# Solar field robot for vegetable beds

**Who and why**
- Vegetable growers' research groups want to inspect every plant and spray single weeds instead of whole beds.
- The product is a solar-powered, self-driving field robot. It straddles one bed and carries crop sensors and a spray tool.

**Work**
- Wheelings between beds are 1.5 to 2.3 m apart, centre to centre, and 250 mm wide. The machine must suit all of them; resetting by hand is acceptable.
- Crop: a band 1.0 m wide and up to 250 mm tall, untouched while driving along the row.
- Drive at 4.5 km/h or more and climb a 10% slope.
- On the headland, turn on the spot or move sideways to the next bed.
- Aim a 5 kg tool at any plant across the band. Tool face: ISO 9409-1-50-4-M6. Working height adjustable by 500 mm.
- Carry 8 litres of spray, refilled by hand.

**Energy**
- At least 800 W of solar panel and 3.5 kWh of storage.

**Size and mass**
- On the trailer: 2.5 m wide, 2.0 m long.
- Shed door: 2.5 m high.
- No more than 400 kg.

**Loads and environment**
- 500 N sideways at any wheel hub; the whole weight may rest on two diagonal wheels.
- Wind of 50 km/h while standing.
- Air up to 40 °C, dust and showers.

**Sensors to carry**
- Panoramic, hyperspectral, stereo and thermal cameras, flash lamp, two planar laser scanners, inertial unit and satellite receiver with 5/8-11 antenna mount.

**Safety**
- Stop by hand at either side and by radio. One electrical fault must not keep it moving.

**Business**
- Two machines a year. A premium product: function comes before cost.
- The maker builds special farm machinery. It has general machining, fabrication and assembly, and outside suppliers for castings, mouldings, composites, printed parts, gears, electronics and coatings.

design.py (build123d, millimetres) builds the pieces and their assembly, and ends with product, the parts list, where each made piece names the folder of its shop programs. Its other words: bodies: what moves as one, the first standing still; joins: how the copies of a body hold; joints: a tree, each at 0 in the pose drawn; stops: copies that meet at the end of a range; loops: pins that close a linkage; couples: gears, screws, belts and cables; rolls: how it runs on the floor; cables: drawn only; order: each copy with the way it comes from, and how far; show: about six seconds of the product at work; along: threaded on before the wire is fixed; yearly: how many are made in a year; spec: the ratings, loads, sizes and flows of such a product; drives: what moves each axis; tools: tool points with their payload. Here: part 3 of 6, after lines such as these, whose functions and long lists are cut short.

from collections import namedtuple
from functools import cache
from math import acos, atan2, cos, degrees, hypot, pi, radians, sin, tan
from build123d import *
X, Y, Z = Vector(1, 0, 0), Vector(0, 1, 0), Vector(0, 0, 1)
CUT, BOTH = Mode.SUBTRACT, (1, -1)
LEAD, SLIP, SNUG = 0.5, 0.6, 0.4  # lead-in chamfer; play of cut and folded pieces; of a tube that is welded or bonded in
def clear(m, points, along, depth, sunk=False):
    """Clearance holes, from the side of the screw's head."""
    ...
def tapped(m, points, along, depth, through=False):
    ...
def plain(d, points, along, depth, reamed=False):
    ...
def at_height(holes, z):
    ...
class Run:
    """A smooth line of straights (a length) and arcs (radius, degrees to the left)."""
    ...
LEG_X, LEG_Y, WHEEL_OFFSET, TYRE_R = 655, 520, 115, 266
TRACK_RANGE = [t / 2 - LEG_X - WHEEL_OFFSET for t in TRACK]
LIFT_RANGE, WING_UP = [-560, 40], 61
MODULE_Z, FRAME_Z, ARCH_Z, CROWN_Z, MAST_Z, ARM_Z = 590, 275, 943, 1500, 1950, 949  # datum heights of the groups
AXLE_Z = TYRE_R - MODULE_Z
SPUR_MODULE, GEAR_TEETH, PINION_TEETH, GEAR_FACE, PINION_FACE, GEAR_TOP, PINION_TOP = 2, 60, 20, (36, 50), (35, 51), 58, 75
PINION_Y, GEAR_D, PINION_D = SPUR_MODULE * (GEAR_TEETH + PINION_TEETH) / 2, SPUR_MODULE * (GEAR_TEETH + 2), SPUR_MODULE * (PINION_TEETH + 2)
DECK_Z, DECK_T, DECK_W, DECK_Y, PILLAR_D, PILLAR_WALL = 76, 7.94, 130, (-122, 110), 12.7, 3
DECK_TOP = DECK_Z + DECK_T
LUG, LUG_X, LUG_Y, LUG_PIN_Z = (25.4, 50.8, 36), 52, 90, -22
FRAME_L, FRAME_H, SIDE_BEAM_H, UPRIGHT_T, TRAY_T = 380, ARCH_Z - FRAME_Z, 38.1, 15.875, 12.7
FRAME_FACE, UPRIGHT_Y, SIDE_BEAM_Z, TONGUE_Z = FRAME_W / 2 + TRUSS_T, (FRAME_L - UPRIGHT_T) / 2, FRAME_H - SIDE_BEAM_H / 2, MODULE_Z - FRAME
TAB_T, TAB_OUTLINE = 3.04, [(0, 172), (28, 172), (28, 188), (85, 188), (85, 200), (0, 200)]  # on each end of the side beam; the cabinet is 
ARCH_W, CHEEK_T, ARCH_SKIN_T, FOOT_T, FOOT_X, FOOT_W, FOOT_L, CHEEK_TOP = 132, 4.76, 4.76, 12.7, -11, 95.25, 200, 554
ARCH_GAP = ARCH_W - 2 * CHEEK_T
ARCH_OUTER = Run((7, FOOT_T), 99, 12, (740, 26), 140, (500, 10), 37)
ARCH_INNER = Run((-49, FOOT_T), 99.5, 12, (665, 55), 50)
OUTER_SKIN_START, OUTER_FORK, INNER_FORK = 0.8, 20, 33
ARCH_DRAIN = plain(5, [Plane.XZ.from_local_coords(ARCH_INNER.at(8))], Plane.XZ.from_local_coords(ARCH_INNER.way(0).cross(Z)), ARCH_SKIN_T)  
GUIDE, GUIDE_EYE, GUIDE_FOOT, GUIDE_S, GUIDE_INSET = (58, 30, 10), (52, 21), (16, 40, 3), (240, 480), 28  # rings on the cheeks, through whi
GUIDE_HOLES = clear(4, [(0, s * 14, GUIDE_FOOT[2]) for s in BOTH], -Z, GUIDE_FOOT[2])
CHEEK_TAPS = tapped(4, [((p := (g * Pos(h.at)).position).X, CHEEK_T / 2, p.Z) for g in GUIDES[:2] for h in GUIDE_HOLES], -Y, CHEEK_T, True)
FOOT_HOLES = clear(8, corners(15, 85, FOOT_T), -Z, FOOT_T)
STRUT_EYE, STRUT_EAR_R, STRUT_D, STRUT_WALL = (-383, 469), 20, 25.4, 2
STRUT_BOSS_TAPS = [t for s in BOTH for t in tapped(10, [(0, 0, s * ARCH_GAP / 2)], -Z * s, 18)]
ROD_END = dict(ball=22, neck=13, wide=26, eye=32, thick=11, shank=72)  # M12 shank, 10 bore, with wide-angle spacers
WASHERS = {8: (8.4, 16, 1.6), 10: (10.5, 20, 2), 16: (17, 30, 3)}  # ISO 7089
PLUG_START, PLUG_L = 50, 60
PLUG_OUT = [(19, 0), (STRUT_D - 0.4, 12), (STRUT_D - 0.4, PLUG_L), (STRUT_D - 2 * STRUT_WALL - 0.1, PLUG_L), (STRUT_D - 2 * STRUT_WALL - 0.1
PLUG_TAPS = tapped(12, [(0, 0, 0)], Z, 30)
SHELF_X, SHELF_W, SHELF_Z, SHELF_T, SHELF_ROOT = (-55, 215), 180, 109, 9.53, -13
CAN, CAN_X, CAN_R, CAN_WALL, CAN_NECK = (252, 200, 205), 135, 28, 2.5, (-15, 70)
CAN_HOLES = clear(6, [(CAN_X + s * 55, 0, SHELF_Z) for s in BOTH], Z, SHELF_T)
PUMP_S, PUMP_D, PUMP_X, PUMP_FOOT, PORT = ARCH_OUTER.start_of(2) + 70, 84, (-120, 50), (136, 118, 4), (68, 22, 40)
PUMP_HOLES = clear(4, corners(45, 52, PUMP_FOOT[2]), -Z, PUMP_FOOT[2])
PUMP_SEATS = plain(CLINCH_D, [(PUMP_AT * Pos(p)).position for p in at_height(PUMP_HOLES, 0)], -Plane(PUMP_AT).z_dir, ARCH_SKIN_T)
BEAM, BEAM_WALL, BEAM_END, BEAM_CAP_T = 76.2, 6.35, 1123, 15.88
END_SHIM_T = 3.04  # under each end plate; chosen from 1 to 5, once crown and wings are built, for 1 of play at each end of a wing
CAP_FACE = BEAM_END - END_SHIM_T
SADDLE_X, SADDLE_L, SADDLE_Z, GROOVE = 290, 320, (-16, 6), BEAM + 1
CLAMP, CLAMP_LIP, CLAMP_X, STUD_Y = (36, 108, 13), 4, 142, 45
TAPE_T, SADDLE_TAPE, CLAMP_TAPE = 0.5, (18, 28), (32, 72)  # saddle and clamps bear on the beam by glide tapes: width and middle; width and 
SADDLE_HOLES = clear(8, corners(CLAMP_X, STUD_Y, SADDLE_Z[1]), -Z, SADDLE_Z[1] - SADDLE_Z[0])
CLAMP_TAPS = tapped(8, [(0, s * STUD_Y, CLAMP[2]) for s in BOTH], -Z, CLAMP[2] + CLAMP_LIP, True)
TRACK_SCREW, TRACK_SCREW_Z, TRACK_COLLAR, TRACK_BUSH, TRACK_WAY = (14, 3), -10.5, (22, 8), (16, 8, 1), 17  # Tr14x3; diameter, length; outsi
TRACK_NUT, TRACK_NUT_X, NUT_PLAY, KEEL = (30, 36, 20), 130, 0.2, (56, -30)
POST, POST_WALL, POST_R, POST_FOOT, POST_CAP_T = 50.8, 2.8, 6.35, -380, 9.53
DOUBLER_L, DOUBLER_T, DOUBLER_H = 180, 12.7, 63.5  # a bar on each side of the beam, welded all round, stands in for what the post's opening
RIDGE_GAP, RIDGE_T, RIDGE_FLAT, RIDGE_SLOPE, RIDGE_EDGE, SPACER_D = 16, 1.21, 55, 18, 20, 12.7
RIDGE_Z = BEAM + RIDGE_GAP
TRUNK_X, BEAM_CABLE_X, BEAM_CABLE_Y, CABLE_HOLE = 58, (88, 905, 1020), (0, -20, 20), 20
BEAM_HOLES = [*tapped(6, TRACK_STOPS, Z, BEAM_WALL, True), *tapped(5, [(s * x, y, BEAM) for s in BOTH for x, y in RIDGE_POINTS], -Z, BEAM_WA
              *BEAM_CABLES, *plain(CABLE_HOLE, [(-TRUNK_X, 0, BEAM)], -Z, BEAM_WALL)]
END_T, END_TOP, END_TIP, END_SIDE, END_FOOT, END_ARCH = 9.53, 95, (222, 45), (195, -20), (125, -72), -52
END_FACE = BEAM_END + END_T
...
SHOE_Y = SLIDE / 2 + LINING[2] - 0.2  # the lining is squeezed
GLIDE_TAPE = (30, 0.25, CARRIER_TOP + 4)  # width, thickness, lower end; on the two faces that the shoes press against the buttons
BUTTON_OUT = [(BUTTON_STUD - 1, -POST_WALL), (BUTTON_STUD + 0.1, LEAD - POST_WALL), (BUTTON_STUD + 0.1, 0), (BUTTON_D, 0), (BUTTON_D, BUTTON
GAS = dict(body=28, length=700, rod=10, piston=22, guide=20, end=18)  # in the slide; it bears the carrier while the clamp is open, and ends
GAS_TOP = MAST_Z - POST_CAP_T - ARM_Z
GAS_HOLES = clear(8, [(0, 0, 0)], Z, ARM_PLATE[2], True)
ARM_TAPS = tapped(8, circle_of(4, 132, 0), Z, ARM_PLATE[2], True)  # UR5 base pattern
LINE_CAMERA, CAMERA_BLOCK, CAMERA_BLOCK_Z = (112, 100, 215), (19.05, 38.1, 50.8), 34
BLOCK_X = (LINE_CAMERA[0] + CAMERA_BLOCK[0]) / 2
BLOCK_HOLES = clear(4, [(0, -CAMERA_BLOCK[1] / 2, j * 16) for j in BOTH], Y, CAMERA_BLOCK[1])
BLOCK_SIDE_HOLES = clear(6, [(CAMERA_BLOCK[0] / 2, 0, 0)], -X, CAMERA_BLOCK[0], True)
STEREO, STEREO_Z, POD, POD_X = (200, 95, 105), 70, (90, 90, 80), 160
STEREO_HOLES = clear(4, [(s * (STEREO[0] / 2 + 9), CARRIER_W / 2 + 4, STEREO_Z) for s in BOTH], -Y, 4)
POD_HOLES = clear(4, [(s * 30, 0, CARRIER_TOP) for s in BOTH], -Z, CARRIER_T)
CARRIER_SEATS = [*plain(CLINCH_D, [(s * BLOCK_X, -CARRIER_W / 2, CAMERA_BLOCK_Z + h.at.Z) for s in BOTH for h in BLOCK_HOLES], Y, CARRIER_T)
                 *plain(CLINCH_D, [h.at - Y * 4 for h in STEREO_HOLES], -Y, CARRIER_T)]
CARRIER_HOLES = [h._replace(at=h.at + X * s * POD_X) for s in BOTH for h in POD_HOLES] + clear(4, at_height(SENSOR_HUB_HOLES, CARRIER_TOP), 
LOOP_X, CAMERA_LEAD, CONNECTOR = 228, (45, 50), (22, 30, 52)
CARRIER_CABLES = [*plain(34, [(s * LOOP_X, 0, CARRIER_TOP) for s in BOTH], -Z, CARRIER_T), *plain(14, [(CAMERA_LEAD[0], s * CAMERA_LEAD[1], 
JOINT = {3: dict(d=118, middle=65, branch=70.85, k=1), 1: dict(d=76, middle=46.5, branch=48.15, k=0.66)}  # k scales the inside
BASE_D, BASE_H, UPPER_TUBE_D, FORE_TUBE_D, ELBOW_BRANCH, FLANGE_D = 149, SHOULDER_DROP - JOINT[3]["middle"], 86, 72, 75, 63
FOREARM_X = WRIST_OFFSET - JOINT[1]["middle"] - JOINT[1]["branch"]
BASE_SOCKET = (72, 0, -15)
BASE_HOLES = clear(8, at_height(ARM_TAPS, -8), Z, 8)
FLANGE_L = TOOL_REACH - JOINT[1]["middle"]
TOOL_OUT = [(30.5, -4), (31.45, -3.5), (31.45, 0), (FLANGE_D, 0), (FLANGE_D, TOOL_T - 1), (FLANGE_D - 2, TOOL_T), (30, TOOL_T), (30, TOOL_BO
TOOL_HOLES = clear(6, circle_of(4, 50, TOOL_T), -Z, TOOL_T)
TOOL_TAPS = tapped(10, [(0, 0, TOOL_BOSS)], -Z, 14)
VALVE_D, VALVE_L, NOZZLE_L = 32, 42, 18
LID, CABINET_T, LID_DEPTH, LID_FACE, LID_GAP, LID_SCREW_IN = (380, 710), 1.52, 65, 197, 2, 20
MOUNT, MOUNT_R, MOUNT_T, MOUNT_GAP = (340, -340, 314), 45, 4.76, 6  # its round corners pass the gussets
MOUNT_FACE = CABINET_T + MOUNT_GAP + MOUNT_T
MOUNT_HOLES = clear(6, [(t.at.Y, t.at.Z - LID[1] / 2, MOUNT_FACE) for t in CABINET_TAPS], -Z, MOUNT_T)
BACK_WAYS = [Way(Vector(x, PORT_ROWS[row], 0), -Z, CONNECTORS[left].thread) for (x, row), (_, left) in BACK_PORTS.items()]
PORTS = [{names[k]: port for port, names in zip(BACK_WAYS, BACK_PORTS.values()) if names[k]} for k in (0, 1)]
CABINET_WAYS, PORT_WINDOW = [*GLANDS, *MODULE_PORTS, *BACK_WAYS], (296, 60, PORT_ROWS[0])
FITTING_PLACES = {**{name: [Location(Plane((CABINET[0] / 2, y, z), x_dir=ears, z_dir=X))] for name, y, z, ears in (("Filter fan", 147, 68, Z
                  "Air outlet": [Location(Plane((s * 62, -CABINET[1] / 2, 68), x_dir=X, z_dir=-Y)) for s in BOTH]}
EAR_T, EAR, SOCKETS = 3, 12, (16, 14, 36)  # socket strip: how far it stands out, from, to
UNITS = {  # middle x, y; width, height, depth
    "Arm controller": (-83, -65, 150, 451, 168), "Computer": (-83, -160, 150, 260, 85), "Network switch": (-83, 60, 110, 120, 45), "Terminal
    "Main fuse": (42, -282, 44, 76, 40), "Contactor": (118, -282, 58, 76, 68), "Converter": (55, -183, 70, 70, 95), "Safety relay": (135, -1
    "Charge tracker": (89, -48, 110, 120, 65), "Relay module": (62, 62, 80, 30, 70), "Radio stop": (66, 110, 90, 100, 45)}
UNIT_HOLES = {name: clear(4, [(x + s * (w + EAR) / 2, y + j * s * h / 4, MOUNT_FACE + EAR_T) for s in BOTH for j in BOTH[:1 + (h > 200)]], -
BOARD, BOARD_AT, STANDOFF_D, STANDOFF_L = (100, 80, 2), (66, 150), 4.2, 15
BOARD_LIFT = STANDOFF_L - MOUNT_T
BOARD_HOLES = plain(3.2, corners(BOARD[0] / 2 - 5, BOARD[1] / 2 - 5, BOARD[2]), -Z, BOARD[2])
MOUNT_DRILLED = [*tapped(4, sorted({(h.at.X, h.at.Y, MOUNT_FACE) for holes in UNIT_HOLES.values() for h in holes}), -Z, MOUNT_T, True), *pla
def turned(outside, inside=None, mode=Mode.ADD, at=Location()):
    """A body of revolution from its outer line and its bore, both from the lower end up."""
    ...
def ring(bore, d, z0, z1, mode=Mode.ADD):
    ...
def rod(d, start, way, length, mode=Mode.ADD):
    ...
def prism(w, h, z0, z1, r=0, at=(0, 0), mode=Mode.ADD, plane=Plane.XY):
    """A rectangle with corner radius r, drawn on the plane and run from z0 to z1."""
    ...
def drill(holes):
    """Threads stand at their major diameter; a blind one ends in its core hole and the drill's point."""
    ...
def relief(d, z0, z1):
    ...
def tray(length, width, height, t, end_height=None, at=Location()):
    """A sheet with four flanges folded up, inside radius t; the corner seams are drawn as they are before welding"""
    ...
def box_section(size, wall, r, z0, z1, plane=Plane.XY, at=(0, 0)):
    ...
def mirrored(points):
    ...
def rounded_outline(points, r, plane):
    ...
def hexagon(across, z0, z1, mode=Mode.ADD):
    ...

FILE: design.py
def make_electronics_plate():
    with BuildPart() as plate:
        prism(MOUNT[0], MOUNT[2] - MOUNT[1], MOUNT_FACE - MOUNT_T, MOUNT_FACE, MOUNT_R, (0, (MOUNT[1] + MOUNT[2]) / 2))
        prism(*PORT_WINDOW[:2], 0, MOUNT_FACE, 8, (0, PORT_WINDOW[2]), CUT)
        drill(MOUNT_HOLES + MOUNT_DRILLED)
    return plate.part


def make_plate_spacer():
    with BuildPart() as spacer:
        ring(PILLAR_D - 2 * PILLAR_WALL, PILLAR_D, 0, MOUNT_GAP)
    return spacer.part


def make_unit(name):
    """A bought box with mounting ears, cooling ribs or terminals, and a socket strip on its upper side."""
    x, y, w, h, depth = UNITS[name]
    with BuildPart() as unit:
        prism(w + 2 * EAR, h, MOUNT_FACE, MOUNT_FACE + EAR_T, 2, (x, y))
        prism(w, h, MOUNT_FACE, MOUNT_FACE + depth, 2, (x, y))
        with Locations((x, y, MOUNT_FACE + depth)), GridLocations(20, 0, max(int(w / 20) - 1, 1), 1):
            Box(8, h - 16, 12, mode=CUT)
        if name != "Terminal rail":
            prism(0.9 * w, SOCKETS[0], MOUNT_FACE + SOCKETS[1], MOUNT_FACE + SOCKETS[2], at=(x, y + (h + SOCKETS[0]) / 2))
        drill(UNIT_HOLES[name])
    return unit.part


def make_stop_board():
    with BuildPart() as board:
        prism(*BOARD[:2], 0, BOARD[2])
        drill(BOARD_HOLES)
    return board.part


# ================================================================ half arch
def make_arch_cheek():
    top = [Vector(run.at(run.length).X - run.way(run.length).X * reach, CHEEK_TOP) for run, reach in ((ARCH_OUTER, -23), (ARCH_INNER, 0))]
    with BuildPart() as cheek:
        with BuildSketch(Plane.XZ):
            with BuildLine():
                for run in (ARCH_OUTER, ARCH_INNER):
                    add(run.edges(0, run.length))
                Polyline(ARCH_OUTER.at(ARCH_OUTER.length), *top, ARCH_INNER.at(ARCH_INNER.length))
                Line(ARCH_OUTER.at(0), ARCH_INNER.at(0))
            make_face()
            with Locations(STRUT_EYE):
                SlotCenterPoint((10, 17), (0, 0), 2 * STRUT_EAR_R)
        extrude(amount=CHEEK_T / 2, both=True)
        drill(clear(10, [(STRUT_EYE[0], -CHEEK_T / 2, STRUT_EYE[1])], Y, CHEEK_T) + CHEEK_TAPS)
    return cheek.part


def make_cable_guide():
    with BuildPart() as guide:
        prism(*GUIDE_FOOT[:2], 0, GUIDE_FOOT[2], 6)
        prism(*GUIDE[:2], -GUIDE[2] / 2, GUIDE[2] / 2, 7, (0, GUIDE[1] / 2), plane=Plane.XZ)
        prism(*GUIDE_EYE, -GUIDE[2], GUIDE[2], 4, (0, GUIDE[1] - 3 - GUIDE_EYE[1] / 2), CUT, Plane.XZ)
        drill(GUIDE_HOLES)
    return guide.part


def keel_fork(run, depth):
    extrude(Plane.XZ * run.band(2 * ARCH_SKIN_T, -2 * ARCH_SKIN_T, run.length - depth), (KEEL[0] + SLIP) / 2, both=True, mode=CUT)


def make_arch_outer_skin():
    with BuildPart() as skin:
        extrude(Plane.XZ * ARCH_OUTER.band(ARCH_SKIN_T, 0, OUTER_SKIN_START), ARCH_GAP / 2, both=True)
        keel_fork(ARCH_OUTER, OUTER_FORK)
        drill(PUMP_SEATS)
    return skin.part


def make_arch_inner_skin():
    with BuildPart() as skin:
        extrude(Plane.XZ * ARCH_INNER.band(0, -ARCH_SKIN_T), ARCH_GAP / 2, both=True)
        keel_fork(ARCH_INNER, INNER_FORK)
        drill(ARCH_DRAIN)
    return skin.part


def make_arch_foot():
    with BuildPart() as foot:
        prism(FOOT_W, FOOT_L, 0, FOOT_T, at=(FOOT_X, 0))
        drill(FOOT_HOLES)
    return foot.part


def nut_pocket():
    with BuildSketch(mode=Mode.PRIVATE) as pocket:
        with Locations((TRACK_NUT_X, 0)):
            RectangleRounded(TRACK_NUT[0] + NUT_PLAY, TRACK_NUT[1] + NUT_PLAY, 5)
    return pocket.sketch


def make_saddle():
    with BuildPart() as saddle:
        prism(SADDLE_L, ARCH_GAP, *SADDLE_Z)
        prism(SADDLE_L, KEEL[0], KEEL[1], SADDLE_Z[0])
        prism(SADDLE_L, GROOVE, -TAPE_T, SADDLE_Z[1], mode=CUT)
        prism(SADDLE_L, TRACK_WAY, TRACK_SCREW_Z - TRACK_WAY / 2, 0, mode=CUT)
        extrude(nut_pocket(), TRACK_SCREW_Z - TRACK_NUT[2] / 2, mode=CUT)
        drill(SADDLE_HOLES)
    return saddle.part


def make_track_nut():
    with BuildPart() as nut:
        prism(*TRACK_NUT[:2], -TRACK_NUT[2] / 2, TRACK_NUT[2] / 2, 5.5)
        rod(TRACK_SCREW[0], (-TRACK_NUT[0], 0, 0), X, 2 * TRACK_NUT[0], CUT)
    return nut.part


TRACK_SCREW_TIP = round(SADDLE_X + TRACK_RANGE[0] + TRACK_NUT_X - TRACK_NUT[0] - END_FACE)


def make_track_screw():
    """z = 0 is the end plate's outer face."""
    d, (collar, high), flange = TRACK_SCREW[0], TRACK_COLLAR, TRACK_BUSH[2]
    with BuildPart() as screw:
        turned([(d - 4, TRACK_SCREW_TIP), (d, TRACK_SCREW_TIP + 2), (d, flange), (collar, flange), (collar, flange + high)])
        hexagon(6, flange + 1, flange + high, CUT)
    return screw.part


def make_track_bush():
    d, length, flange = TRACK_BUSH
    with BuildPart() as bush:
        turned([(d - 0.5, flange - length), (d + 0.08, flange - length + 1), (d + 0.08, 0), (TRACK_COLLAR[0], 0), (TRACK_COLLAR[0], flange)], [(TRACK_SCREW[0] + 0.06, z) for z in (flange - length, flange)])
    return bush.part


def make_track_clamp():
    with BuildPart() as clamp:
        prism(*CLAMP[:2], -CLAMP_LIP, CLAMP[2])
        prism(CLAMP[0], GROOVE, -CLAMP_LIP, TAPE_T, mode=CUT)
        drill(CLAMP_TAPS)
    return clamp.part


def make_strut_boss():
    with BuildPart() as boss:
        ring(0, STRUT_D, -ARCH_GAP / 2, ARCH_GAP / 2)
        drill(STRUT_BOSS_TAPS)
    return boss.part


def strut_ends(s):
    """The two ball centres of the strut toward s * y, in the side frame's datum."""
    reach = ROD_END["wide"] / 2 + WASHERS[10][2]
    return (Vector(-LUG_X - LUG[0] / 2 - reach, s * (LEG_Y - LUG_Y), MODULE_Z - FRAME_Z + LUG_PIN_Z), Vector(STRUT_EYE[0], s * (ARCH_W / 2 + reach), FRAME_H + STRUT_EYE[1]))


STRUT_L = (strut_ends(1)[1] - strut_ends(1)[0]).length - 2 * (PLUG_START + PLUG_L)


def make_strut_tube():
    with BuildPart() as tube:
        ring(STRUT_D - 2 * STRUT_WALL, STRUT_D, 0, STRUT_L)
    return tube.part


def make_strut_plug():
    with BuildPart() as plug:
        turned(PLUG_OUT)
        drill(PLUG_TAPS)
    return plug.part


def make_rod_end():
    with BuildPart() as eye:
        rod(ROD_END["eye"], (-ROD_END["thick"] / 2, 0, 0), X, ROD_END["thick"])
        turned([(10, 13), (10, 18), (12, 20), (12, ROD_END["shank"])])
        Sphere(ROD_END["ball"] / 2 + 0.02, rotation=(0, 90, 0), mode=CUT)
    return eye.part


def make_rod_end_ball():
    with BuildPart() as ball:
        Sphere(ROD_END["ball"] / 2)
        Cylinder(ROD_END["neck"] / 2, ROD_END["wide"])
        Cylinder(5, ROD_END["wide"], mode=CUT)
    return ball.part


def make_shelf():
    with BuildPart() as shelf:
        prism(SHELF_X[1] - SHELF_X[0], SHELF_W, SHELF_Z, SHELF_Z + SHELF_T, 10, (sum(SHELF_X) / 2, 0))
        prism(2 * (SHELF_ROOT - SHELF_X[0]), ARCH_W, SHELF_Z, SHELF_Z + SHELF_T, at=(SHELF_X[0], 0), mode=CUT)
        drill(CAN_HOLES)
    return shelf.part


CAN_TAPS = tapped(6, [(h.at.X - CAN_X, 0, 0) for h in CAN_HOLES], Z, 9)


def make_can():
    with BuildPart() as can:
        for inset, mode in ((0, Mode.ADD), (CAN_WALL, CUT)):
            with BuildPart(mode=mode) as body:
                prism(CAN[0] - 2 * inset, CAN[1] - 2 * inset, inset, CAN[2] - inset, CAN_R - inset)
                fillet(body.edges().group_by(Axis.Z)[-1], CAN_R - 4 - inset)
                fillet(body.edges().group_by(Axis.Z)[0], 10 - inset)
                for s in BOTH:
                    prism(120 + 2 * inset, 85 + 2 * inset, CAN[1] / 2 - 4 - inset, CAN[1], 8, (0, 62), CUT, Plane.XZ.rotated((0, 0, 90 - 90 * s)))
        for t in CAN_TAPS:
            rod(18, t.at + Z, Z, 17)
        rod(CAN_NECK[1], (CAN_NECK[0], 0, CAN[2] - 1), Z, 22)
        rod(CAN_NECK[1] - 6, (CAN_NECK[0], 0, CAN[2] - 5), Z, 30, CUT)
        drill(CAN_TAPS)
    return can.part


def make_can_cap():
    """Screw cap with its carrying grip and the hose's elbow."""
    with BuildPart() as cap:
        turned([(CAN_NECK[1] + 14, 2), (CAN_NECK[1] + 14, 28), (CAN_NECK[1], 38)], [(CAN_NECK[1], 2), (CAN_NECK[1], 21), (0, 21), (0, 38)])
        extrude(rounded_outline([(20, 23), (50, 2), (128, 2), (128, 16), (20, 42)], 5, Plane.XZ), 22, both=True)
        rod(CAN_NECK[1], (0, 0, 0), Z, 21, CUT)
        rod(14, (-30, 0, 29), -X, 30)
    return cap.part


def make_pump():
    with BuildPart() as pump:
        prism(*PUMP_FOOT[:2], 0, PUMP_FOOT[2], 6)
        prism(PUMP_D, PUMP_D, PUMP_X[1] - 62, PUMP_X[1], 12, (0, PUMP_D / 2 + 3), plane=Plane.YZ)
        rod(PUMP_D - 4, (PUMP_X[0], 0, PUMP_D / 2 + 3), X, PUMP_X[1] - PUMP_X[0] - 60)
        for s in BOTH:
            rod(16, (PUMP_X[1], s * PORT[1], PORT[2]), X, PORT[0] - PUMP_X[1])
        drill(PUMP_HOLES)
    return pump.part


# ================================================================ crown
def post_opening():
    """The post is butted on its front face for welding."""
    with BuildSketch(mode=Mode.PRIVATE) as opening:
        with Locations((0, SNUG / 2)):
            RectangleRounded(POST + SNUG, POST + SNUG, POST_R)
    return opening.sketch


def make_crown_beam():
    with BuildPart() as beam:
        box_section(BEAM, BEAM_WALL, 0, BEAM_CAP_T - CAP_FACE, CAP_FACE - BEAM_CAP_T, Plane.YZ, (0, BEAM / 2))
        extrude(post_opening(), BEAM, mode=CUT)
        drill(BEAM_HOLES)
    return beam.part


def make_beam_doubler():
    with BuildPart() as doubler:
        prism(DOUBLER_L, DOUBLER_T, (BEAM - DOUBLER_H) / 2, (BEAM + DOUBLER_H) / 2, at=(0, (BEAM + DOUBLER_T) / 2))
    return doubler.part


def make_beam_cap():
    with BuildPart() as cap:
        prism(BEAM, BEAM, CAP_FACE - BEAM_CAP_T, CAP_FACE, at=(0, BEAM / 2), plane=Plane.YZ)
        drill(BEAM_CAP_TAPS)
    return cap.part


def make_end_shim():
    with BuildPart() as shim:
        prism(BEAM, BEAM, CAP_FACE, BEAM_END, 2, (0, BEAM / 2), plane=Plane.YZ)
        drill(clear(8, [h.at for h in BEAM_CAP_TAPS], X, END_SHIM_T))
    return shim.part


def make_guide_button():
    """z = 0 is the post's inner face."""
    with BuildPart() as button:
        turned(BUTTON_OUT)
    return button.part


def shoe_outline(y, play=0):
    return Plane((0, y, PAD_Z), x_dir=Z, z_dir=Y) * SlotOverall(SHOE[0] + play, SHOE[1] + play)


def make_clamp_shoe():
    outline = shoe_outline(SHOE_Y)
    with BuildPart() as shoe:
        extrude(outline, SHOE[2])
    return shoe.part


def make_shoe_lining():
    length, width, t = LINING
    with BuildPart() as lining:
        prism(width, t, PAD_Z - length / 2, PAD_Z + length / 2, at=(0, SHOE_Y - t / 2))
    return lining.part


def make_post():
    windows = [side * shoe_outline(POST / 2, SLIP) for side in SHOE_SIDES]
    with BuildPart() as post:
        box_section(POST, POST_WALL, POST_R, POST_FOOT, MAST_Z - CROWN_Z - POST_CAP_T)
        for window in windows:
            extrude(window, -POST_WALL, mode=CUT)
        drill(BUTTON_HOLES)
    return post.part


def make_post_cap():
    with BuildPart() as cap:
        prism(POST, POST, -POST_CAP_T, 0, POST_R)
        drill(POST_CAP_TAPS + POST_CAP_HOLES)
    return cap.part


def make_clamp_pad():
    pocket = shoe_outline(POST / 2, SLIP)
    with BuildPart() as pad:
        prism(*PAD, PAD_Z - PAD_L / 2, PAD_Z + PAD_L / 2, at=(0, (POST + PAD[1]) / 2))
        extrude(pocket, PAD_POCKET, mode=CUT)
        drill(PAD_TAPS)
    return pad.part


def make_horn():
    """It forks round the beam, and the lead screw passes its notch."""
    y, z = HORN_EYE
    fork = (BEAM + SNUG) / 2
    with BuildPart() as horn:
        with BuildSketch(Plane.YZ):
            Polygon(*mirrored([(y, z - HORN_R), (y, z + HORN_R), *HORN_CHEEK, (fork, HORN_CHEEK[1][1]), (fork, 0)]), align=None)
            with Locations((y, z), (-y, z)):
                Circle(HORN_R)
            SlotCenterToCenter(-2 * TRACK_SCREW_Z, TRACK_WAY, rotation=90, mode=CUT)
        extrude(amount=HORN_T / 2, both=True)
        drill(HORN_HOLES)
    return horn.part

def make_end_plate():
    other = lambda p: (-p[0], p[1])
    with BuildPart() as plate:
        with BuildSketch(Plane.YZ.offset(BEAM_END)) as outline:
            with BuildLine():
                ThreePointArc(other(END_TIP), (0, END_TOP), END_TIP)
                ThreePointArc(END_TIP, END_SIDE, END_FOOT)
                ThreePointArc(END_FOOT, (0, END_ARCH), other(END_FOOT))
                ThreePointArc(other(END_FOOT), other(END_SIDE), other(END_TIP))
            make_face()
            fillet(outline.vertices(), 6)
        extrude(amount=END_T, dir=X)
        drill(END_DRILLED)
    return plate.part


def make_hinge_pin():
    with BuildPart() as pin:
        turned(HINGE_PIN)
        drill(HINGE_HOLES)
    return pin.part


def make_stop_bar():
    with BuildPart() as bar:
        prism(*STOP_BAR, *STOP_BAR_Z, at=(END_FACE + STOP_BAR[0] / 2, 0))
        drill(STOP_BAR_HOLES + STOP_BOX_HOLES + STOP_CABLE + BIT_HOLE + COLLAR_ROOM)
    return bar.part


STOP_BOX_TAPS = tapped(5, [(0, 0, h.at.Z) for h in STOP_BOX_HOLES], X, 12)


def make_stop_box():
    with BuildPart() as box:
        prism(*STOP_BOX[1:], 0, STOP_BOX[0], 7, (0, STOP_BOX_Z), plane=Plane.YZ)
        fillet(box.edges().group_by(Axis.X)[-1], 4)
        with BuildSketch(Plane.YZ.offset(STOP_BOX_SEAM)), Locations((0, STOP_BOX_Z)):
            RectangleRounded(*STOP_BOX[1:], 7)
            RectangleRounded(STOP_BOX[1] - 2, STOP_BOX[2] - 2, 6, mode=CUT)
        extrude(amount=1, mode=CUT)
        rod(30, (STOP_BOX[0], 0, STOP_BUTTON_Z), X, 8)
        rod(22, (STOP_BOX_SEAM / 2, 0, STOP_BOX_Z - STOP_BOX[2] / 2), -Z, 4)  # the reset button
        drill(STOP_BOX_TAPS)
    return box.part


def make_stop_button():
    with BuildPart() as button:
        turned([(22, 0), (22, 8), (40, 10), (40, 16), (32, 21), (14, 23)])
    return button.part


def make_ridge_cover():
    side = Run((0, RIDGE_Z), 0, RIDGE_FLAT, (6, -RIDGE_SLOPE), RIDGE_EDGE)
    tip = side.at(side.length)
    section = Run((-tip.X, tip.Y), RIDGE_SLOPE, RIDGE_EDGE, (6, -RIDGE_SLOPE), 2 * RIDGE_FLAT, (6, -RIDGE_SLOPE), RIDGE_EDGE)
    with BuildPart() as cover:
        extrude(Plane.YZ.offset(0.2) * section.band(RIDGE_T, 0), BEAM_END - 1, dir=X)
        prism(POST + 1, POST + 1, BEAM, 2 * BEAM, POST_R, mode=CUT)
        drill(RIDGE_HOLES + RIDGE_CABLE)
    return cover.part


def make_ridge_spacer():
    with BuildPart() as spacer:
        ring(PILLAR_D - 2 * PILLAR_WALL, SPACER_D, 0, RIDGE_GAP)
    return spacer.part


def make_lamp_bracket():
    foot, r = RIDGE_Z + RIDGE_T, 2.5 * LAMP_BRACKET_T
    section = Run((LAMP_BRACKET_X, foot), 0, LAMP_X - LAMP_BRACKET_X - r, (r, 90), LAMP_Z[1] + LAMP_BRACKET_W / 2 - foot - r)
    with BuildPart() as bracket:
        extrude(Plane.XZ * section.band(LAMP_BRACKET_T, 0), LAMP_BRACKET_W / 2, both=True)
        drill(LAMP_HOLES + LAMP_FOOT_HOLES)
    return bracket.part


def make_lamp():
    d, _, length = LAMP_NECK
    with BuildPart() as lamp:
        turned([(d, -length), (d, 0), (LAMP_CAP[0], 0), (60, 10), (LAMP_D - 6, 36), (LAMP_D, 40), (LAMP_D, LAMP_L)])
    return lamp.part


def make_lamp_cap():
    d, length = LAMP_CAP
    with BuildPart() as cap:
        turned([(d - 12, -length), (d, 10 - length), (d, 0)])
        rod(LAMP_NECK[0], (0, 0, 0), -Z, LAMP_NECK[2], CUT)
        rod(10, (0, 0, 0), -Z, length, CUT)  # for the leads, in a sealing insert
    return cap.part


def make_lamp_glass():
    with BuildPart() as glass:
        turned([(LAMP_D - 4, 0), (LAMP_D - 4, 3), (LAMP_D - 20, 6), (20, 8)])
    return glass.part


# ================================================================ wing
def wing_outline():
    ends = (RIB_SHORT, WING_LIP - RIB_SHORT)
    return Face(Wire([*WING.edges(*ends, -SKIN_T), Edge.make_line(*(WING.at(s, -SKIN_T) for s in ends))]))


def make_wing_end():
    with BuildPart() as rib:
        extrude(Plane.YZ * wing_outline(), END_RIB_T / 2, both=True)
        rod(SPAR_D + SNUG, (-END_RIB_T, 0, 0), X, 2 * END_RIB_T, CUT)
    return rib.part


def make_wing_rib(t=RIB_T, holes=RIB_HOLES):
    with BuildPart() as rib:
        with BuildSketch(Plane.YZ):
            add(wing_outline())
            for under, over in RIB_BAYS:
                spans = [under, (WING_LIP - over[1], WING_LIP - over[0])]
                links = [Edge.make_line(WING.at(spans[0][i], -RIB_RIM), WING.at(spans[1][1 - i], -RIB_RIM)) for i in (0, 1)]
                add(Face(Wire([*(e for span in spans for e in WING.edges(*span, -RIB_RIM)), *links])), mode=CUT)
            Circle((SPAR_D + SNUG) / 2, mode=CUT)
        extrude(amount=t / 2, both=True)
        for seam in (INNER_SEAM, OUTER_SEAM):
            prism(2 * RIB_T, STRAP[0] + SLIP, -SKIN_T - STRAP[1], 0, mode=CUT, plane=wing_plane(seam))
        drill(holes)
    return rib.part


def make_wing_former():
    return make_wing_rib(END_RIB_T, [])


def make_wing_spar():
    with BuildPart() as spar:
        ring(SPAR_D - 2 * SPAR_WALL, SPAR_D, -WING_HALF, WING_HALF)
    return spar.part


def make_spar_sleeve(length):
    with BuildPart() as sleeve:
        ring(SPAR_SLEEVE_D - 2 * SPAR_SLEEVE_WALL, SPAR_SLEEVE_D, -length / 2, length / 2)
    return sleeve.part


def make_end_sleeve():
    return make_spar_sleeve(END_SLEEVE_L)


def make_rib_sleeve():
    return make_spar_sleeve(RIB_GAP)


def make_spar_plug():
    with BuildPart() as plug:
        turned(SPAR_PLUG_OUT, SPAR_PLUG_IN)
    return plug.part


def make_hinge_bush():
    """Its flange bears on z = 0."""
    (bore, d, length), (flange, t) = BUSH, BUSH_FLANGE
    with BuildPart() as bush:
        turned([(d - 0.5, t - length), (d + 0.08, t - length + 1), (d + 0.08, 0), (flange, 0), (flange, t)], [(bore + 0.06, z) for z in (t - length, t)])
    return bush.part


def make_wing_strap():
    with BuildPart() as strap:
        prism(2 * STRAP_HALF, STRAP[0], -STRAP[1], 0)
    return strap.part


def make_hatch_rail():
    with BuildPart() as rail:
        prism(*RAIL[:2], -RAIL[2], 0)
        drill(RAIL_TAPS)
    return rail.part


def make_hatch():
    with BuildPart() as hatch:
        prism(2 * RAIL_X + RAIL[0], RAIL[1], 0, HATCH_T, 10)
        drill(HATCH_HOLES)
    return hatch.part


def make_wing_under_skin():
    with BuildPart() as skin:
        extrude(Plane.YZ * UNDER.band(0, -SKIN_T), WING_HALF, both=True)
    return skin.part


def wing_plane(s, x=0):
    """On the wing's surface: z points out of it, y along its section."""
    way = WING.way(s)
    return Plane(Plane.YZ.from_local_coords(WING.at(s)) + X * x, x_dir=X, z_dir=(0, -way.Y, way.X))


HATCH_PLANES, SKIN_WAYS = [wing_plane(HATCH_AT[0], s * HATCH_AT[1]) for s in BOTH], [wing_plane(STRING_S, STRING_END), wing_plane(RETURN_S, STRING_END), wing_plane(*WING_LEAD)]
SKIN_HOLES = [h for p in SKIN_WAYS for h in plain(SKIN_HOLE, [p.origin + p.z_dir], -p.z_dir, 3)]


def make_wing_root_skin():
    width, near, far = WING_SLOT
    with BuildPart() as skin:
        extrude(Plane.YZ * WING.band(0, -SKIN_T, INNER_SEAM + 0.2, OUTER_SEAM), WING_HALF, both=True)
        for s, hatch in zip(BOTH, HATCH_PLANES):
            prism(width, far - near, -2, 2, 4, mode=CUT, plane=wing_plane(WING.start_of(5) - (near + far) / 2, s * HORN_X))
            prism(*HATCH_WINDOW, -2, 2, 10, mode=CUT, plane=hatch)
            drill([h._replace(at=hatch.from_local_coords(h.at), along=-hatch.z_dir, depth=3) for h in HATCH_HOLES])
        drill(SKIN_HOLES)
    return skin.part


def make_wing_top_skin():
    with BuildPart() as skin:
        extrude(Plane.YZ * WING.band(0, -SKIN_T, OUTER_SEAM + 0.2), WING_HALF, both=True)
    return skin.part


def make_wing_box():
    with BuildPart() as box:
        prism(*WING_BOX[:2], 0, WING_BOX[2], 5)
    return box.part


def make_solar_backsheet():
    with BuildPart() as sheet:
        extrude(Plane.YZ * WING.band(STRIP_T, 0, STRIP_END - STRIP[1], STRIP_END), STRIP[0] / 2, both=True)
    return sheet.part


def make_solar_terminal_box():
    with BuildPart() as box:
        prism(*TERMINAL_BOX[:2], 0, TERMINAL_BOX[2], 3)
        chamfer(box.edges().group_by(Axis.Z)[-1], 2)
    return box.part


def make_solar_plug():
    """A mated pair along x, in the clip that sticks it to the wing."""
    d, length = SOLAR_PLUG
    with BuildPart() as plug:
        turned([(9, -length / 2), (d - 2, 8 - length / 2), (d - 2, -14), (d, -14), (d, 14), (d - 2, 14), (d - 2, length / 2 - 8), (9, length / 2)], at=Pos(0, 0, d / 2 + 2) * Rot(0, 90, 0))
        prism(24, d - 4, 0, d / 2, 2)
    return plug.part


def make_solar_cells():
    first = STRIP_END - (STRIP[1] + CELLS[1] * CELL) / 2
    with BuildPart() as cells:
        extrude(Plane.YZ * WING.band(STRIP_T + CELL_T, STRIP_T, first, first + CELLS[1] * CELL), CELLS[0] * CELL / 2, both=True)
        with Locations(*(wing_plane(first + j * CELL, (i - CELLS[0] / 2) * CELL) for i in range(CELLS[0] + 1) for j in range(CELLS[1] + 1))):
            Box(CELL_CORNER * 2 ** 0.5, CELL_CORNER * 2 ** 0.5, 10, rotation=(0, 0, 45), mode=CUT)
    return cells.part


WING_AT = Pos(0, HINGE_Y, HINGE_Z) * Rot(WING_UP, 0, 0)
ACTUATOR_ENDS = Vector(HORN_X, *HORN_EYE), (WING_AT * Pos(HORN_X, *ACTUATOR_EYE)).position
ACTUATOR_L = (ACTUATOR_ENDS[1] - ACTUATOR_ENDS[0]).length
STROKE = ACTUATOR_L - hypot(HINGE_Y + ACTUATOR_EYE[0] - HORN_EYE[0], HINGE_Z + ACTUATOR_EYE[1] - HORN_EYE[1])


def make_actuator_case():
    """The rear eye is the origin, the rod leaves along z."""
    a = ACTUATOR
    with BuildPart() as case:
        rod(26, (-a["eye"] / 2, 0, 0), X, a["eye"])
        prism(a["motor"] + 4, a["offset"] + 48, 10, 50, 14, (0, a["offset"] / 2 + 3))
        rod(a["tube"], (0, 0, 40), Z, a["length"] - 40)
        rod(a["motor"], (0, a["offset"], 40), Z, 115)
        rod(a["rod"] + 0.1, (0, 0, 60), Z, a["length"], CUT)
        rod(PIN_D, (-a["eye"], 0, 0), X, 2 * a["eye"], CUT)
    return case.part


def make_actuator_rod():
    a = ACTUATOR
    with BuildPart() as push:
        rod(a["rod"], (0, 0, 60 + STROKE), Z, ACTUATOR_L - 85 - STROKE)
        prism(a["fork"], 24, ACTUATOR_L - 32, ACTUATOR_L)
        rod(24, (-a["fork"] / 2, 0, ACTUATOR_L), X, a["fork"])
        prism(a["gap"], 30, ACTUATOR_L - 22, ACTUATOR_L + 15, mode=CUT)
        rod(PIN_D, (-a["fork"], 0, ACTUATOR_L), X, 2 * a["fork"], CUT)
    return push.part


# ================================================================ mast head
def make_mast_yoke():
    with BuildPart() as yoke:
        prism(*YOKE[:2], 0, YOKE[2], 4)
        extrude(post_opening(), YOKE[2], mode=CUT)
        drill(YOKE_TAPS + COWL_HOLES + SENSOR_HUB_HOLES[1:] + RECEIVER_HOLES[1:] + IMU_HOLES + YOKE_CABLE)
    return yoke.part


def make_mast_cheek():
    with BuildPart() as cheek:
        extrude(rounded_outline(mirrored(MAST_CHEEK_OUTLINE), 4, Plane.YZ.offset(YOKE[0] / 2)), MAST_CHEEK_T, dir=X)
        drill(MAST_CHEEK_HOLES + MAST_CHEEK_TAPS)
    return cheek.part


def make_crossbar():
    with BuildPart() as bar:
        with BuildSketch():
            SlotOverall(*CROSSBAR[:2])
            Circle(CROSSBAR_DISC / 2)
            SlotCenterPoint((0, STALK_Y / 2), (0, STALK_Y), CROSSBAR[1])
        extrude(amount=CROSSBAR[2])
        drill(CROSSBAR_HOLES + CROSSBAR_END_HOLES + CAMERA_HOLES + STALK_HOLES + AERIAL_TAPS)
    return bar.part


def make_antenna_stalk():
    with BuildPart() as stalk:
        turned(STALK)
        relief(*STALK_RELIEF)
        drill(STALK_TAPS)
    return stalk.part


def make_disc_antenna():
    with BuildPart() as disc:
        turned([(34, 0), (40, 14), (150, 22), (180, 28), (178, 33), (140, 40), (60, 44)], [(STALK_THREAD[0], 0), (STALK_THREAD[0], 20), (0, 20), (0, 44)])
    return disc.part


def make_aerial(name):
    _, d, high = AERIALS[name]
    with BuildPart() as aerial:
        turned([*([(d, high), (d, -32)] if high < 0 else []), (8, -30), (10, -28), (10, 0), (16, 0), (16, 10), *([(d + 2, 14), (d, high / 3), (0.85 * d, high - 2), (0.5 * d, high)] if high > 0 else [])])
    return aerial.part


CAMERA_TAPS = tapped(4, at_height(CAMERA_HOLES, 0), Z, 8)
CAMERA_LENSES = [*(Rot(0, 0, 72 * i) * Pos(0, -CAMERA_R * cos(pi / 5) + 4, LENS_Z) * Rot(90, 0, 0) for i in range(5)), Pos(0, 0, CAMERA_H - 4)]


def make_panoramic_camera():
    with BuildPart() as camera:
        with BuildSketch() as outline:
            RegularPolygon(CAMERA_R, 5, rotation=90)
            fillet(outline.vertices(), CAMERA_CORNER)
        extrude(amount=CAMERA_H)
        chamfer(camera.edges().group_by(Axis.Z)[-1], 5)
        for lens in CAMERA_LENSES:
            rod(LENS_D, lens.position, Plane(lens).z_dir, 10, CUT)
        drill(CAMERA_TAPS)
    return camera.part


def make_camera_lens():
    with BuildPart() as lens:
        turned([(LENS_D, 0), (LENS_D, 5), (LENS_D - 8, 5), (LENS_D - 16, 2), (24, 5), (10, 7)])
    return lens.part


def make_mast_cowl():
    with BuildPart() as cowl:
        for wall, mode in ((0, Mode.ADD), (COWL_WALL, CUT)):
            for z, length, width in COWL_ROWS:
                with BuildSketch(Plane.XY.offset(z - wall * (z == COWL_ROWS[-1][0]))):
                    RectangleRounded(length - 2.6 * wall, width - 2 * wall, 11 - wall)
            loft(mode=mode)
        for x, y, _ in at_height(COWL_HOLES, 0):
            prism(12, 16, 0, 12, 2, (x, y + 2.5 * y / abs(y)))
            rod(5, (x, y, 0), Z, 12, CUT)
        prism(POST + 0.8, POST + 0.8, 50, 120, POST_R, mode=CUT)
    return cowl.part


IMU_TAPS = tapped(3, at_height(IMU_HOLES, 0), Z, 8)


def make_inertial_unit():
    with BuildPart() as unit:
        prism(*IMU[:2], 0, IMU[2], 2, (IMU_X, 0))
        drill(IMU_TAPS)
    return unit.part


SENSOR_HUB_TAPS = tapped(4, at_height(SENSOR_HUB_HOLES, 0), Z, 9)


def make_sensor_hub():
    with BuildPart() as hub:
        prism(*SENSOR_HUB[:2], 0, SENSOR_HUB[2], 4, (-TRUNK_X, 0))
        drill(SENSOR_HUB_TAPS)
    return hub.part


RECEIVER_TAPS = tapped(4, at_height(RECEIVER_HOLES, 0), Z, 9)


def make_receiver():
    with BuildPart() as receiver:
        prism(*RECEIVER[:2], 0, RECEIVER[2], 4, (TRUNK_X, 0))
        drill(RECEIVER_TAPS)
    return receiver.part


def make_scanner():
    """It looks along +y."""
    length, deep, high = SCANNER
    with BuildPart() as body:
        prism(deep, high, -length / 2, length / 2, 9, plane=Plane.YZ)
        prism(deep, high, -length / 2 + 14, length / 2 - 14, at=(deep - 35, -14), mode=CUT, plane=Plane.YZ)
        drill(SCANNER_TAPS)
    return body.part


def make_scanner_window():
    length, deep, high = SCANNER
    with BuildPart() as window:
        prism(33, high - 15, -length / 2 + 14, length / 2 - 14, 3, (deep / 2 - 18.5, -6.5), plane=Plane.YZ)
    return window.part


# ================================================================ carrier
def make_slide_tube():
    with BuildPart() as tube:
        box_section(SLIDE, SLIDE_WALL, SLIDE_R, ARM_PLATE[2], SLIDE_TOP)
    return tube.part


def make_glide_tape():
    width, t, foot = GLIDE_TAPE
    with BuildPart() as tape:
        prism(width, t, foot, SLIDE_TOP, at=(0, -(SLIDE + t) / 2))
    return tape.part


GAS_FLOOR = GAS_TOP - GAS["length"] + GAS["guide"]
GAS_BODY_TAPS, GAS_ROD_TAPS = tapped(8, [(0, 0, GAS_TOP)], -Z, 14), tapped(8, [(0, 0, ARM_PLATE[2])], Z, 15)


def make_gas_body():
    g, foot = GAS, GAS_TOP - GAS["length"]
    with BuildPart() as body:
        turned([(g["body"], foot), (g["body"], GAS_TOP - 12), (g["end"], GAS_TOP - 10), (g["end"], GAS_TOP)])
        ring(0, g["rod"] + 0.1, foot, GAS_FLOOR, CUT)
        ring(0, g["piston"] + 0.1, GAS_FLOOR, GAS_FLOOR + LIFT_RANGE[1] - LIFT_RANGE[0] + g["guide"], CUT)
        drill(GAS_BODY_TAPS)
    return body.part


def make_gas_rod():
    g, foot, piston = GAS, ARM_PLATE[2], GAS_FLOOR - LIFT_RANGE[0]
    with BuildPart() as pull:
        turned([(g["end"], foot), (g["end"], foot + 26), (g["rod"], foot + 30), (g["rod"], piston), (g["piston"], piston), (g["piston"], piston + g["guide"])])
        drill(GAS_ROD_TAPS)
    return pull.part


def make_carrier():
    keel, low = CARRIER_KEEL
    with BuildPart() as carrier:
        tray(CARRIER_L, CARRIER_W, CARRIER_TOP - low, CARRIER_T, CARRIER_TOP - CARRIER_END, Pos(0, 0, CARRIER_TOP) * Rot(180, 0, 0))
        with BuildSketch(Plane.XZ):
            for s in BOTH:
                with BuildLine():
                    Polyline((s * keel, low), (s * CARRIER_L / 2, low), (s * CARRIER_L / 2, CARRIER_END - 0.1), close=True)
                make_face()
        extrude(amount=CARRIER_W, both=True, mode=CUT)
        prism(SLIDE + SNUG, SLIDE + SNUG, 0, CARRIER_TOP, SLIDE_R, mode=CUT)
        drill(CARRIER_HOLES + CARRIER_CABLES + CARRIER_SEATS)
    return carrier.part


def make_arm_plate():
    with BuildPart() as plate:
        prism(*ARM_PLATE[:2], 0, ARM_PLATE[2])
        drill(ARM_TAPS + GAS_HOLES)
    return plate.part


def make_camera_block():
    with BuildPart() as block:
        Box(*CAMERA_BLOCK)
        drill(BLOCK_HOLES + BLOCK_SIDE_HOLES)
    return block.part


LINE_CAMERA_TAPS = [t for s in BOTH for t in tapped(6, [(s * LINE_CAMERA[0] / 2, -CAMERA_BLOCK[1] / 2, CAMERA_BLOCK_Z)], -X * s, 13)]


def make_line_camera():
    """Its back lies on y = 0; it looks down."""
    w, deep, high = LINE_CAMERA
    with BuildPart() as camera:
        prism(w, deep, 0, high, 7, (0, -deep / 2))
        chamfer(camera.edges().group_by(Axis.Z)[-1], 6)
        prism(72, 62, deep - 1, deep + 1, 2, (-3, 108), CUT, Plane.XZ)
        rod(50, (0, -deep / 2 - 10, 0), Z, 12, CUT)
        drill(LINE_CAMERA_TAPS)
    return camera.part


def make_camera_connector():
    _, d, high = CONNECTOR
    with BuildPart() as connector:
        turned([(d, 0), (d, 14), (d - 4, 14), (d - 4, high - 8), (12, high)])
    return connector.part


def make_stereo_camera():
    w, deep, high = STEREO
    with BuildPart() as camera:
        prism(w, deep, STEREO_Z - high / 2, STEREO_Z + high / 2, 6, (0, (CARRIER_W + deep) / 2))
        prism(w + 36, 4, STEREO_Z - 15, STEREO_Z + 15, at=(0, CARRIER_W / 2 + 2))
        for s in BOTH:
            rod(40, (s * 60, (CARRIER_W + deep) / 2, STEREO_Z - high / 2), -Z, 8)
        drill(STEREO_HOLES)
    return camera.part


POD_TAPS = tapped(4, at_height(POD_HOLES, 0), -Z, 9)


def make_pod(window):
    """The thermal camera or the flash lamp, which look down from inside the carrier."""
    with BuildPart() as pod:
        prism(*POD[:2], -POD[2], 0, 8)
        rod(window, (0, 0, -POD[2]), -Z, 8)
        drill(POD_TAPS)
    return pod.part


# ================================================================ arm
# A joint's inside, for size 3: z runs from the seam into its housing.
JOINT_PARTS = {
    "output": ([(84, 0), (84, 16), (62, 16), (62, 40)], [(20, 0), (20, 16), (60, 17), (60, 40)]),
    "gear": ([(None, 1), (None, 42)], [(84.1, 1), (84.1, 16.5), (70, 16.5), (70, 30), (62.1, 30), (62.1, 42)]),
    "rotor": ([(59.8, 30), (59.8, 40), (30, 40), (30, 52), (44, 52), (44, 78), (30, 78), (30, 102)], [(20, 30), (20, 102)]),
    "stator": ([(72, 42), (72, 86)], [(30.1, 42), (30.1, 49), (45, 49), (45, 80), (30.1, 80), (30.1, 86)]),
    "brake": ([(64, 86), (64, 95)], [(30.3, 86), (30.3, 95)]),
    "encoder": ([(52, 95), (52, 104)], [(30.3, 95), (30.3, 104)]),
    "board": ([(96, 104), (96, 106.4)], [(22, 104), (22, 106.4)])}
JOINT_WALL = 4


def make_joint_part(size, part):
    j = JOINT[size]
    with BuildPart() as piece:
        turned(*([(d * j["k"] if d else j["d"] - 2 * JOINT_WALL, z * j["k"]) for d, z in line] for line in JOINT_PARTS[part]))
    return piece.part


def joint_shell(size):
    """A barrel with a domed end and a branch along +x."""
    j = JOINT[size]
    d, top, branch = j["d"], j["middle"] + 0.6 * j["d"], j["d"] - 6
    with BuildPart() as shell:
        for wall, mode in ((0, Mode.ADD), (JOINT_WALL, CUT)):
            with BuildPart(mode=mode) as body:
                rod(d - 2 * wall, (0, 0, 0.5 - wall), Z, top - 0.5)
                fillet(body.edges().group_by(Axis.Z)[-1], 0.13 * d - wall)
                rod(branch - 2 * wall, (0, 0, j["middle"]), X, j["branch"] - wall)
        rod(24 * j["k"], (0, 0, j["middle"]), X, j["branch"], CUT)
    return shell.part


def cap_room(size):
    j = JOINT[size]
    with BuildPart() as room:
        with BuildSketch(Plane.XZ):
            Polygon((-j["d"], j["middle"] - 0.3 * j["d"]), (0.1 * j["d"], j["middle"] + 0.49 * j["d"]), (j["d"], j["middle"] + 0.49 * j["d"]), (j["d"], 2 * j["d"]), (-j["d"], 2 * j["d"]), align=None)
        extrude(amount=j["d"], both=True)
    return room.part


def make_joint_housing(size):
    with BuildPart() as housing:
        add(joint_shell(size))
        add(cap_room(size), mode=CUT)
    return housing.part


def make_joint_cap(size):
    with BuildPart() as cap:
        add(joint_shell(size))
        add(cap_room(size), mode=Mode.INTERSECT)
    return cap.part


def make_joint_seal(size):
    with BuildPart() as seal:
        ring(JOINT[size]["d"], JOINT[size]["d"] + 1.6, 0.5, 5)
    return seal.part


def make_arm_base():
    with BuildPart() as base:
        turned([(114, -BASE_H), (116, -8), (BASE_D, -8), (BASE_D, 0)], [(20, -BASE_H), (20, 4 - BASE_H), (104, 4 - BASE_H), (104, 0)])
        rod(14, BASE_SOCKET, -X, 20)
        drill(BASE_HOLES)
    return base.part


def make_arm_tube(d, length, ends):
    """A link's tube, flared at each end to the branch that it meets."""
    with BuildPart() as tube:
        outside = [(ends[0], 0), (ends[0], 8), (d, 34), (d, length - 34), (ends[1], length - 8), (ends[1], length)]
        turned(outside, [(w - 2 * JOINT_WALL, z) for w, z in outside])
    return tube.part


def make_arm_elbow():
    """From the elbow's seam along z, with the forearm's branch along +x."""
    d, middle = JOINT[3]["d"] - 6, JOINT[3]["branch"] - FOREARM_X
    with BuildPart() as elbow:
        for wall, mode in ((0, Mode.ADD), (JOINT_WALL, CUT)):
            with BuildPart(mode=mode) as body:
                rod(d - 2 * wall, (0, 0, wall), Z, middle + 46 - 2 * wall)
                fillet(body.edges().group_by(Axis.Z)[-1], 38 - wall)
                rod(FORE_TUBE_D + 8 - 2 * wall, (0, 0, middle), X, ELBOW_BRANCH + wall)
        rod(24, (0, 0, 0), Z, 10, CUT)
    return elbow.part


FLANGE_TAPS = tapped(6, at_height(TOOL_HOLES, FLANGE_L), -Z, 9)


def make_tool_flange():
    with BuildPart() as flange:
        turned([(JOINT[1]["d"] - 2, 0), (JOINT[1]["d"] - 2, FLANGE_L - 9), (FLANGE_D, FLANGE_L - 6), (FLANGE_D, FLANGE_L)], [(0, 0), (0, FLANGE_L - 6), (31.5, FLANGE_L - 6), (31.5, FLANGE_L)])
        drill(FLANGE_TAPS)
    return flange.part


def make_tool_plate():
    with BuildPart() as plate:
        turned(TOOL_OUT)
        drill(TOOL_HOLES + TOOL_TAPS)
    return plate.part


def make_spray_valve():
    with BuildPart() as valve:
        turned([(10, -11), (10, 0), (VALVE_D, 0), (VALVE_D, VALVE_L - 4), (VALVE_D - 8, VALVE_L)])
        rod(12, (0, 0, VALVE_L / 2), X, VALVE_D / 2 + 12)
        rod(4, (0, 0, VALVE_L / 2), X, VALVE_D, CUT)
        rod(3, (0, 0, VALVE_L / 2 - 1), Z, VALVE_L, CUT)
    return valve.part


def make_nozzle():
    with BuildPart() as nozzle:
        hexagon(17, 0, 8)
        turned([(14, 8), (12, NOZZLE_L - 4), (5, NOZZLE_L)])
        rod(1.5, (0, 0, 0), Z, NOZZLE_L, CUT)
    return nozzle.part


# ================================================================ where the groups stand
ENDS = [Rot(0, 0, a) for a in (0, 180)]  # right, left
SIDES = [end * Pos(LEG_X, 0, FRAME_Z) for end in ENDS]
FACES = [side * end for side in SIDES for end in ENDS]  # outer and inner face of each side frame
ARCHES = [side * Pos(0, 0, FRAME_H) for side in SIDES]
CABINETS = [side * Location(Plane((FRAME_FACE, 0, LID[1] / 2), x_dir=Y, z_dir=X)) for side in SIDES]
CORNERS = ["front right", "rear right", "rear left", "front left"]
LEGS = [side * Pos(0, s * LEG_Y, MODULE_Z - FRAME_Z) for side in SIDES for s in (-1, 1)]
MODULES = [leg * ENDS[k % 2] for k, leg in enumerate(LEGS)]
AXLES = [leg * Pos(0, 0, AXLE_Z) * Rot(0, 90, 0) for leg in LEGS]
DRIVES = [leg * Pos(0, 0, DECK_TOP) for leg in LEGS]
PINIONS = [module * Pos(0, PINION_Y, 0) * Rot(0, 0, 180 / PINION_TEETH) for module in MODULES]
STEERS = [module * Pos(0, PINION_Y, DECK_TOP) for module in MODULES]
LUGS = [leg * Pos(-LUG_X, LUG_Y * (-1) ** k, 0) for k, leg in enumerate(LEGS)]
CROWN, MAST, CARRIER, FLIP = Pos(0, 0, CROWN_Z), Pos(0, 0, MAST_Z), Pos(0, 0, ARM_Z), Rot(180, 0, 0)
CROWN_ENDS, MAST_SIDES = [CROWN * end for end in ENDS], [MAST * end for end in ENDS]
SADDLES = [end * Pos(SADDLE_X, 0, 0) for end in CROWN_ENDS]
SHOES = [CROWN * side for side in SHOE_SIDES]

CLAMPS = [saddle * Pos(s * CLAMP_X, 0, BEAM) for saddle in SADDLES for s in BOTH]
WINGS = [end * WING_AT for end in CROWN_ENDS]  # rear, front
ACTUATORS = [end * Pos(x - HORN_X, 0, 0) * Location(Plane(ACTUATOR_ENDS[1], x_dir=-X, z_dir=ACTUATOR_ENDS[0] - ACTUATOR_ENDS[1])) for end in CROWN_ENDS for x in (HORN_X, -HORN_X)]
SPAR_ENDS = [wing * Location(Plane(X * s * WING_HALF, z_dir=X * s)) for wing in WINGS for s in BOTH]
HATCHES = [wing * Location(hatch) for wing in WINGS for hatch in HATCH_PLANES]
CASE_GRIP, ROD_GRIP = RIB_GAP + 2 * RIB_T + SLIP, ACTUATOR["fork"] + SLIP
CASE_PINS, ROD_PINS = ([a * Pos(0, 0, z) * Rot(0, -90 * (-1) ** i, 0) * Pos(0, 0, (grip - SLIP) / 2) for i, a in enumerate(ACTUATORS)] for z, grip in ((0, CASE_GRIP), (ACTUATOR_L, ROD_GRIP)))
BALL_EYES = [a * Pos(0, 0, ACTUATOR_L) * Rot(0, 90, 0) for a in ACTUATORS]
TABS = [side * turn for side in SIDES for turn in (Pos(0, 0, 2 * FRAME_H + TAB_T) * FLIP, Location())]
PINS = [end * hinge for end in CROWN_ENDS for hinge in HINGES]
LAMPS = [end * Pos(LAMP_X, 0, z) * Rot(0, 90, 0) for end in CROWN_ENDS for z in LAMP_Z]
UPPER_YOKE = MAST * Pos(0, 0, YOKE_Z[1])
CAN_AT = ARCHES[0] * Pos(CAN_X, 0, SHELF_Z + SHELF_T)
BLOCKS = [CARRIER * Pos(s * BLOCK_X, -(CARRIER_W + CAMERA_BLOCK[1]) / 2, CAMERA_BLOCK_Z) * Rot(0, 90 - 90 * s, 0) for s in BOTH]
BOARD_PLACE = CABINETS[0] * Pos(*BOARD_AT, MOUNT_FACE + BOARD_LIFT)
FITTED = [[*own, "Charge tracker", "Terminal rail", "Contactor", "Main fuse", "Converter"] for own in (["Arm controller", "Safety relay", "Relay module"], ["Computer", "Network switch", "Radio stop"])]
WAYS_OF = {size: [port for port in CABINET_WAYS if port.thread == size] for size in (16, 20, 25)}
BLANKED = {size: [port for port in BACK_WAYS if port.thread == size and port not in PORTS[0].values()] for size in (16, 25)}  # in the right cabinet
FITTINGS_AT = [(name, place) for name, places in FITTING_PLACES.items() for place in places]
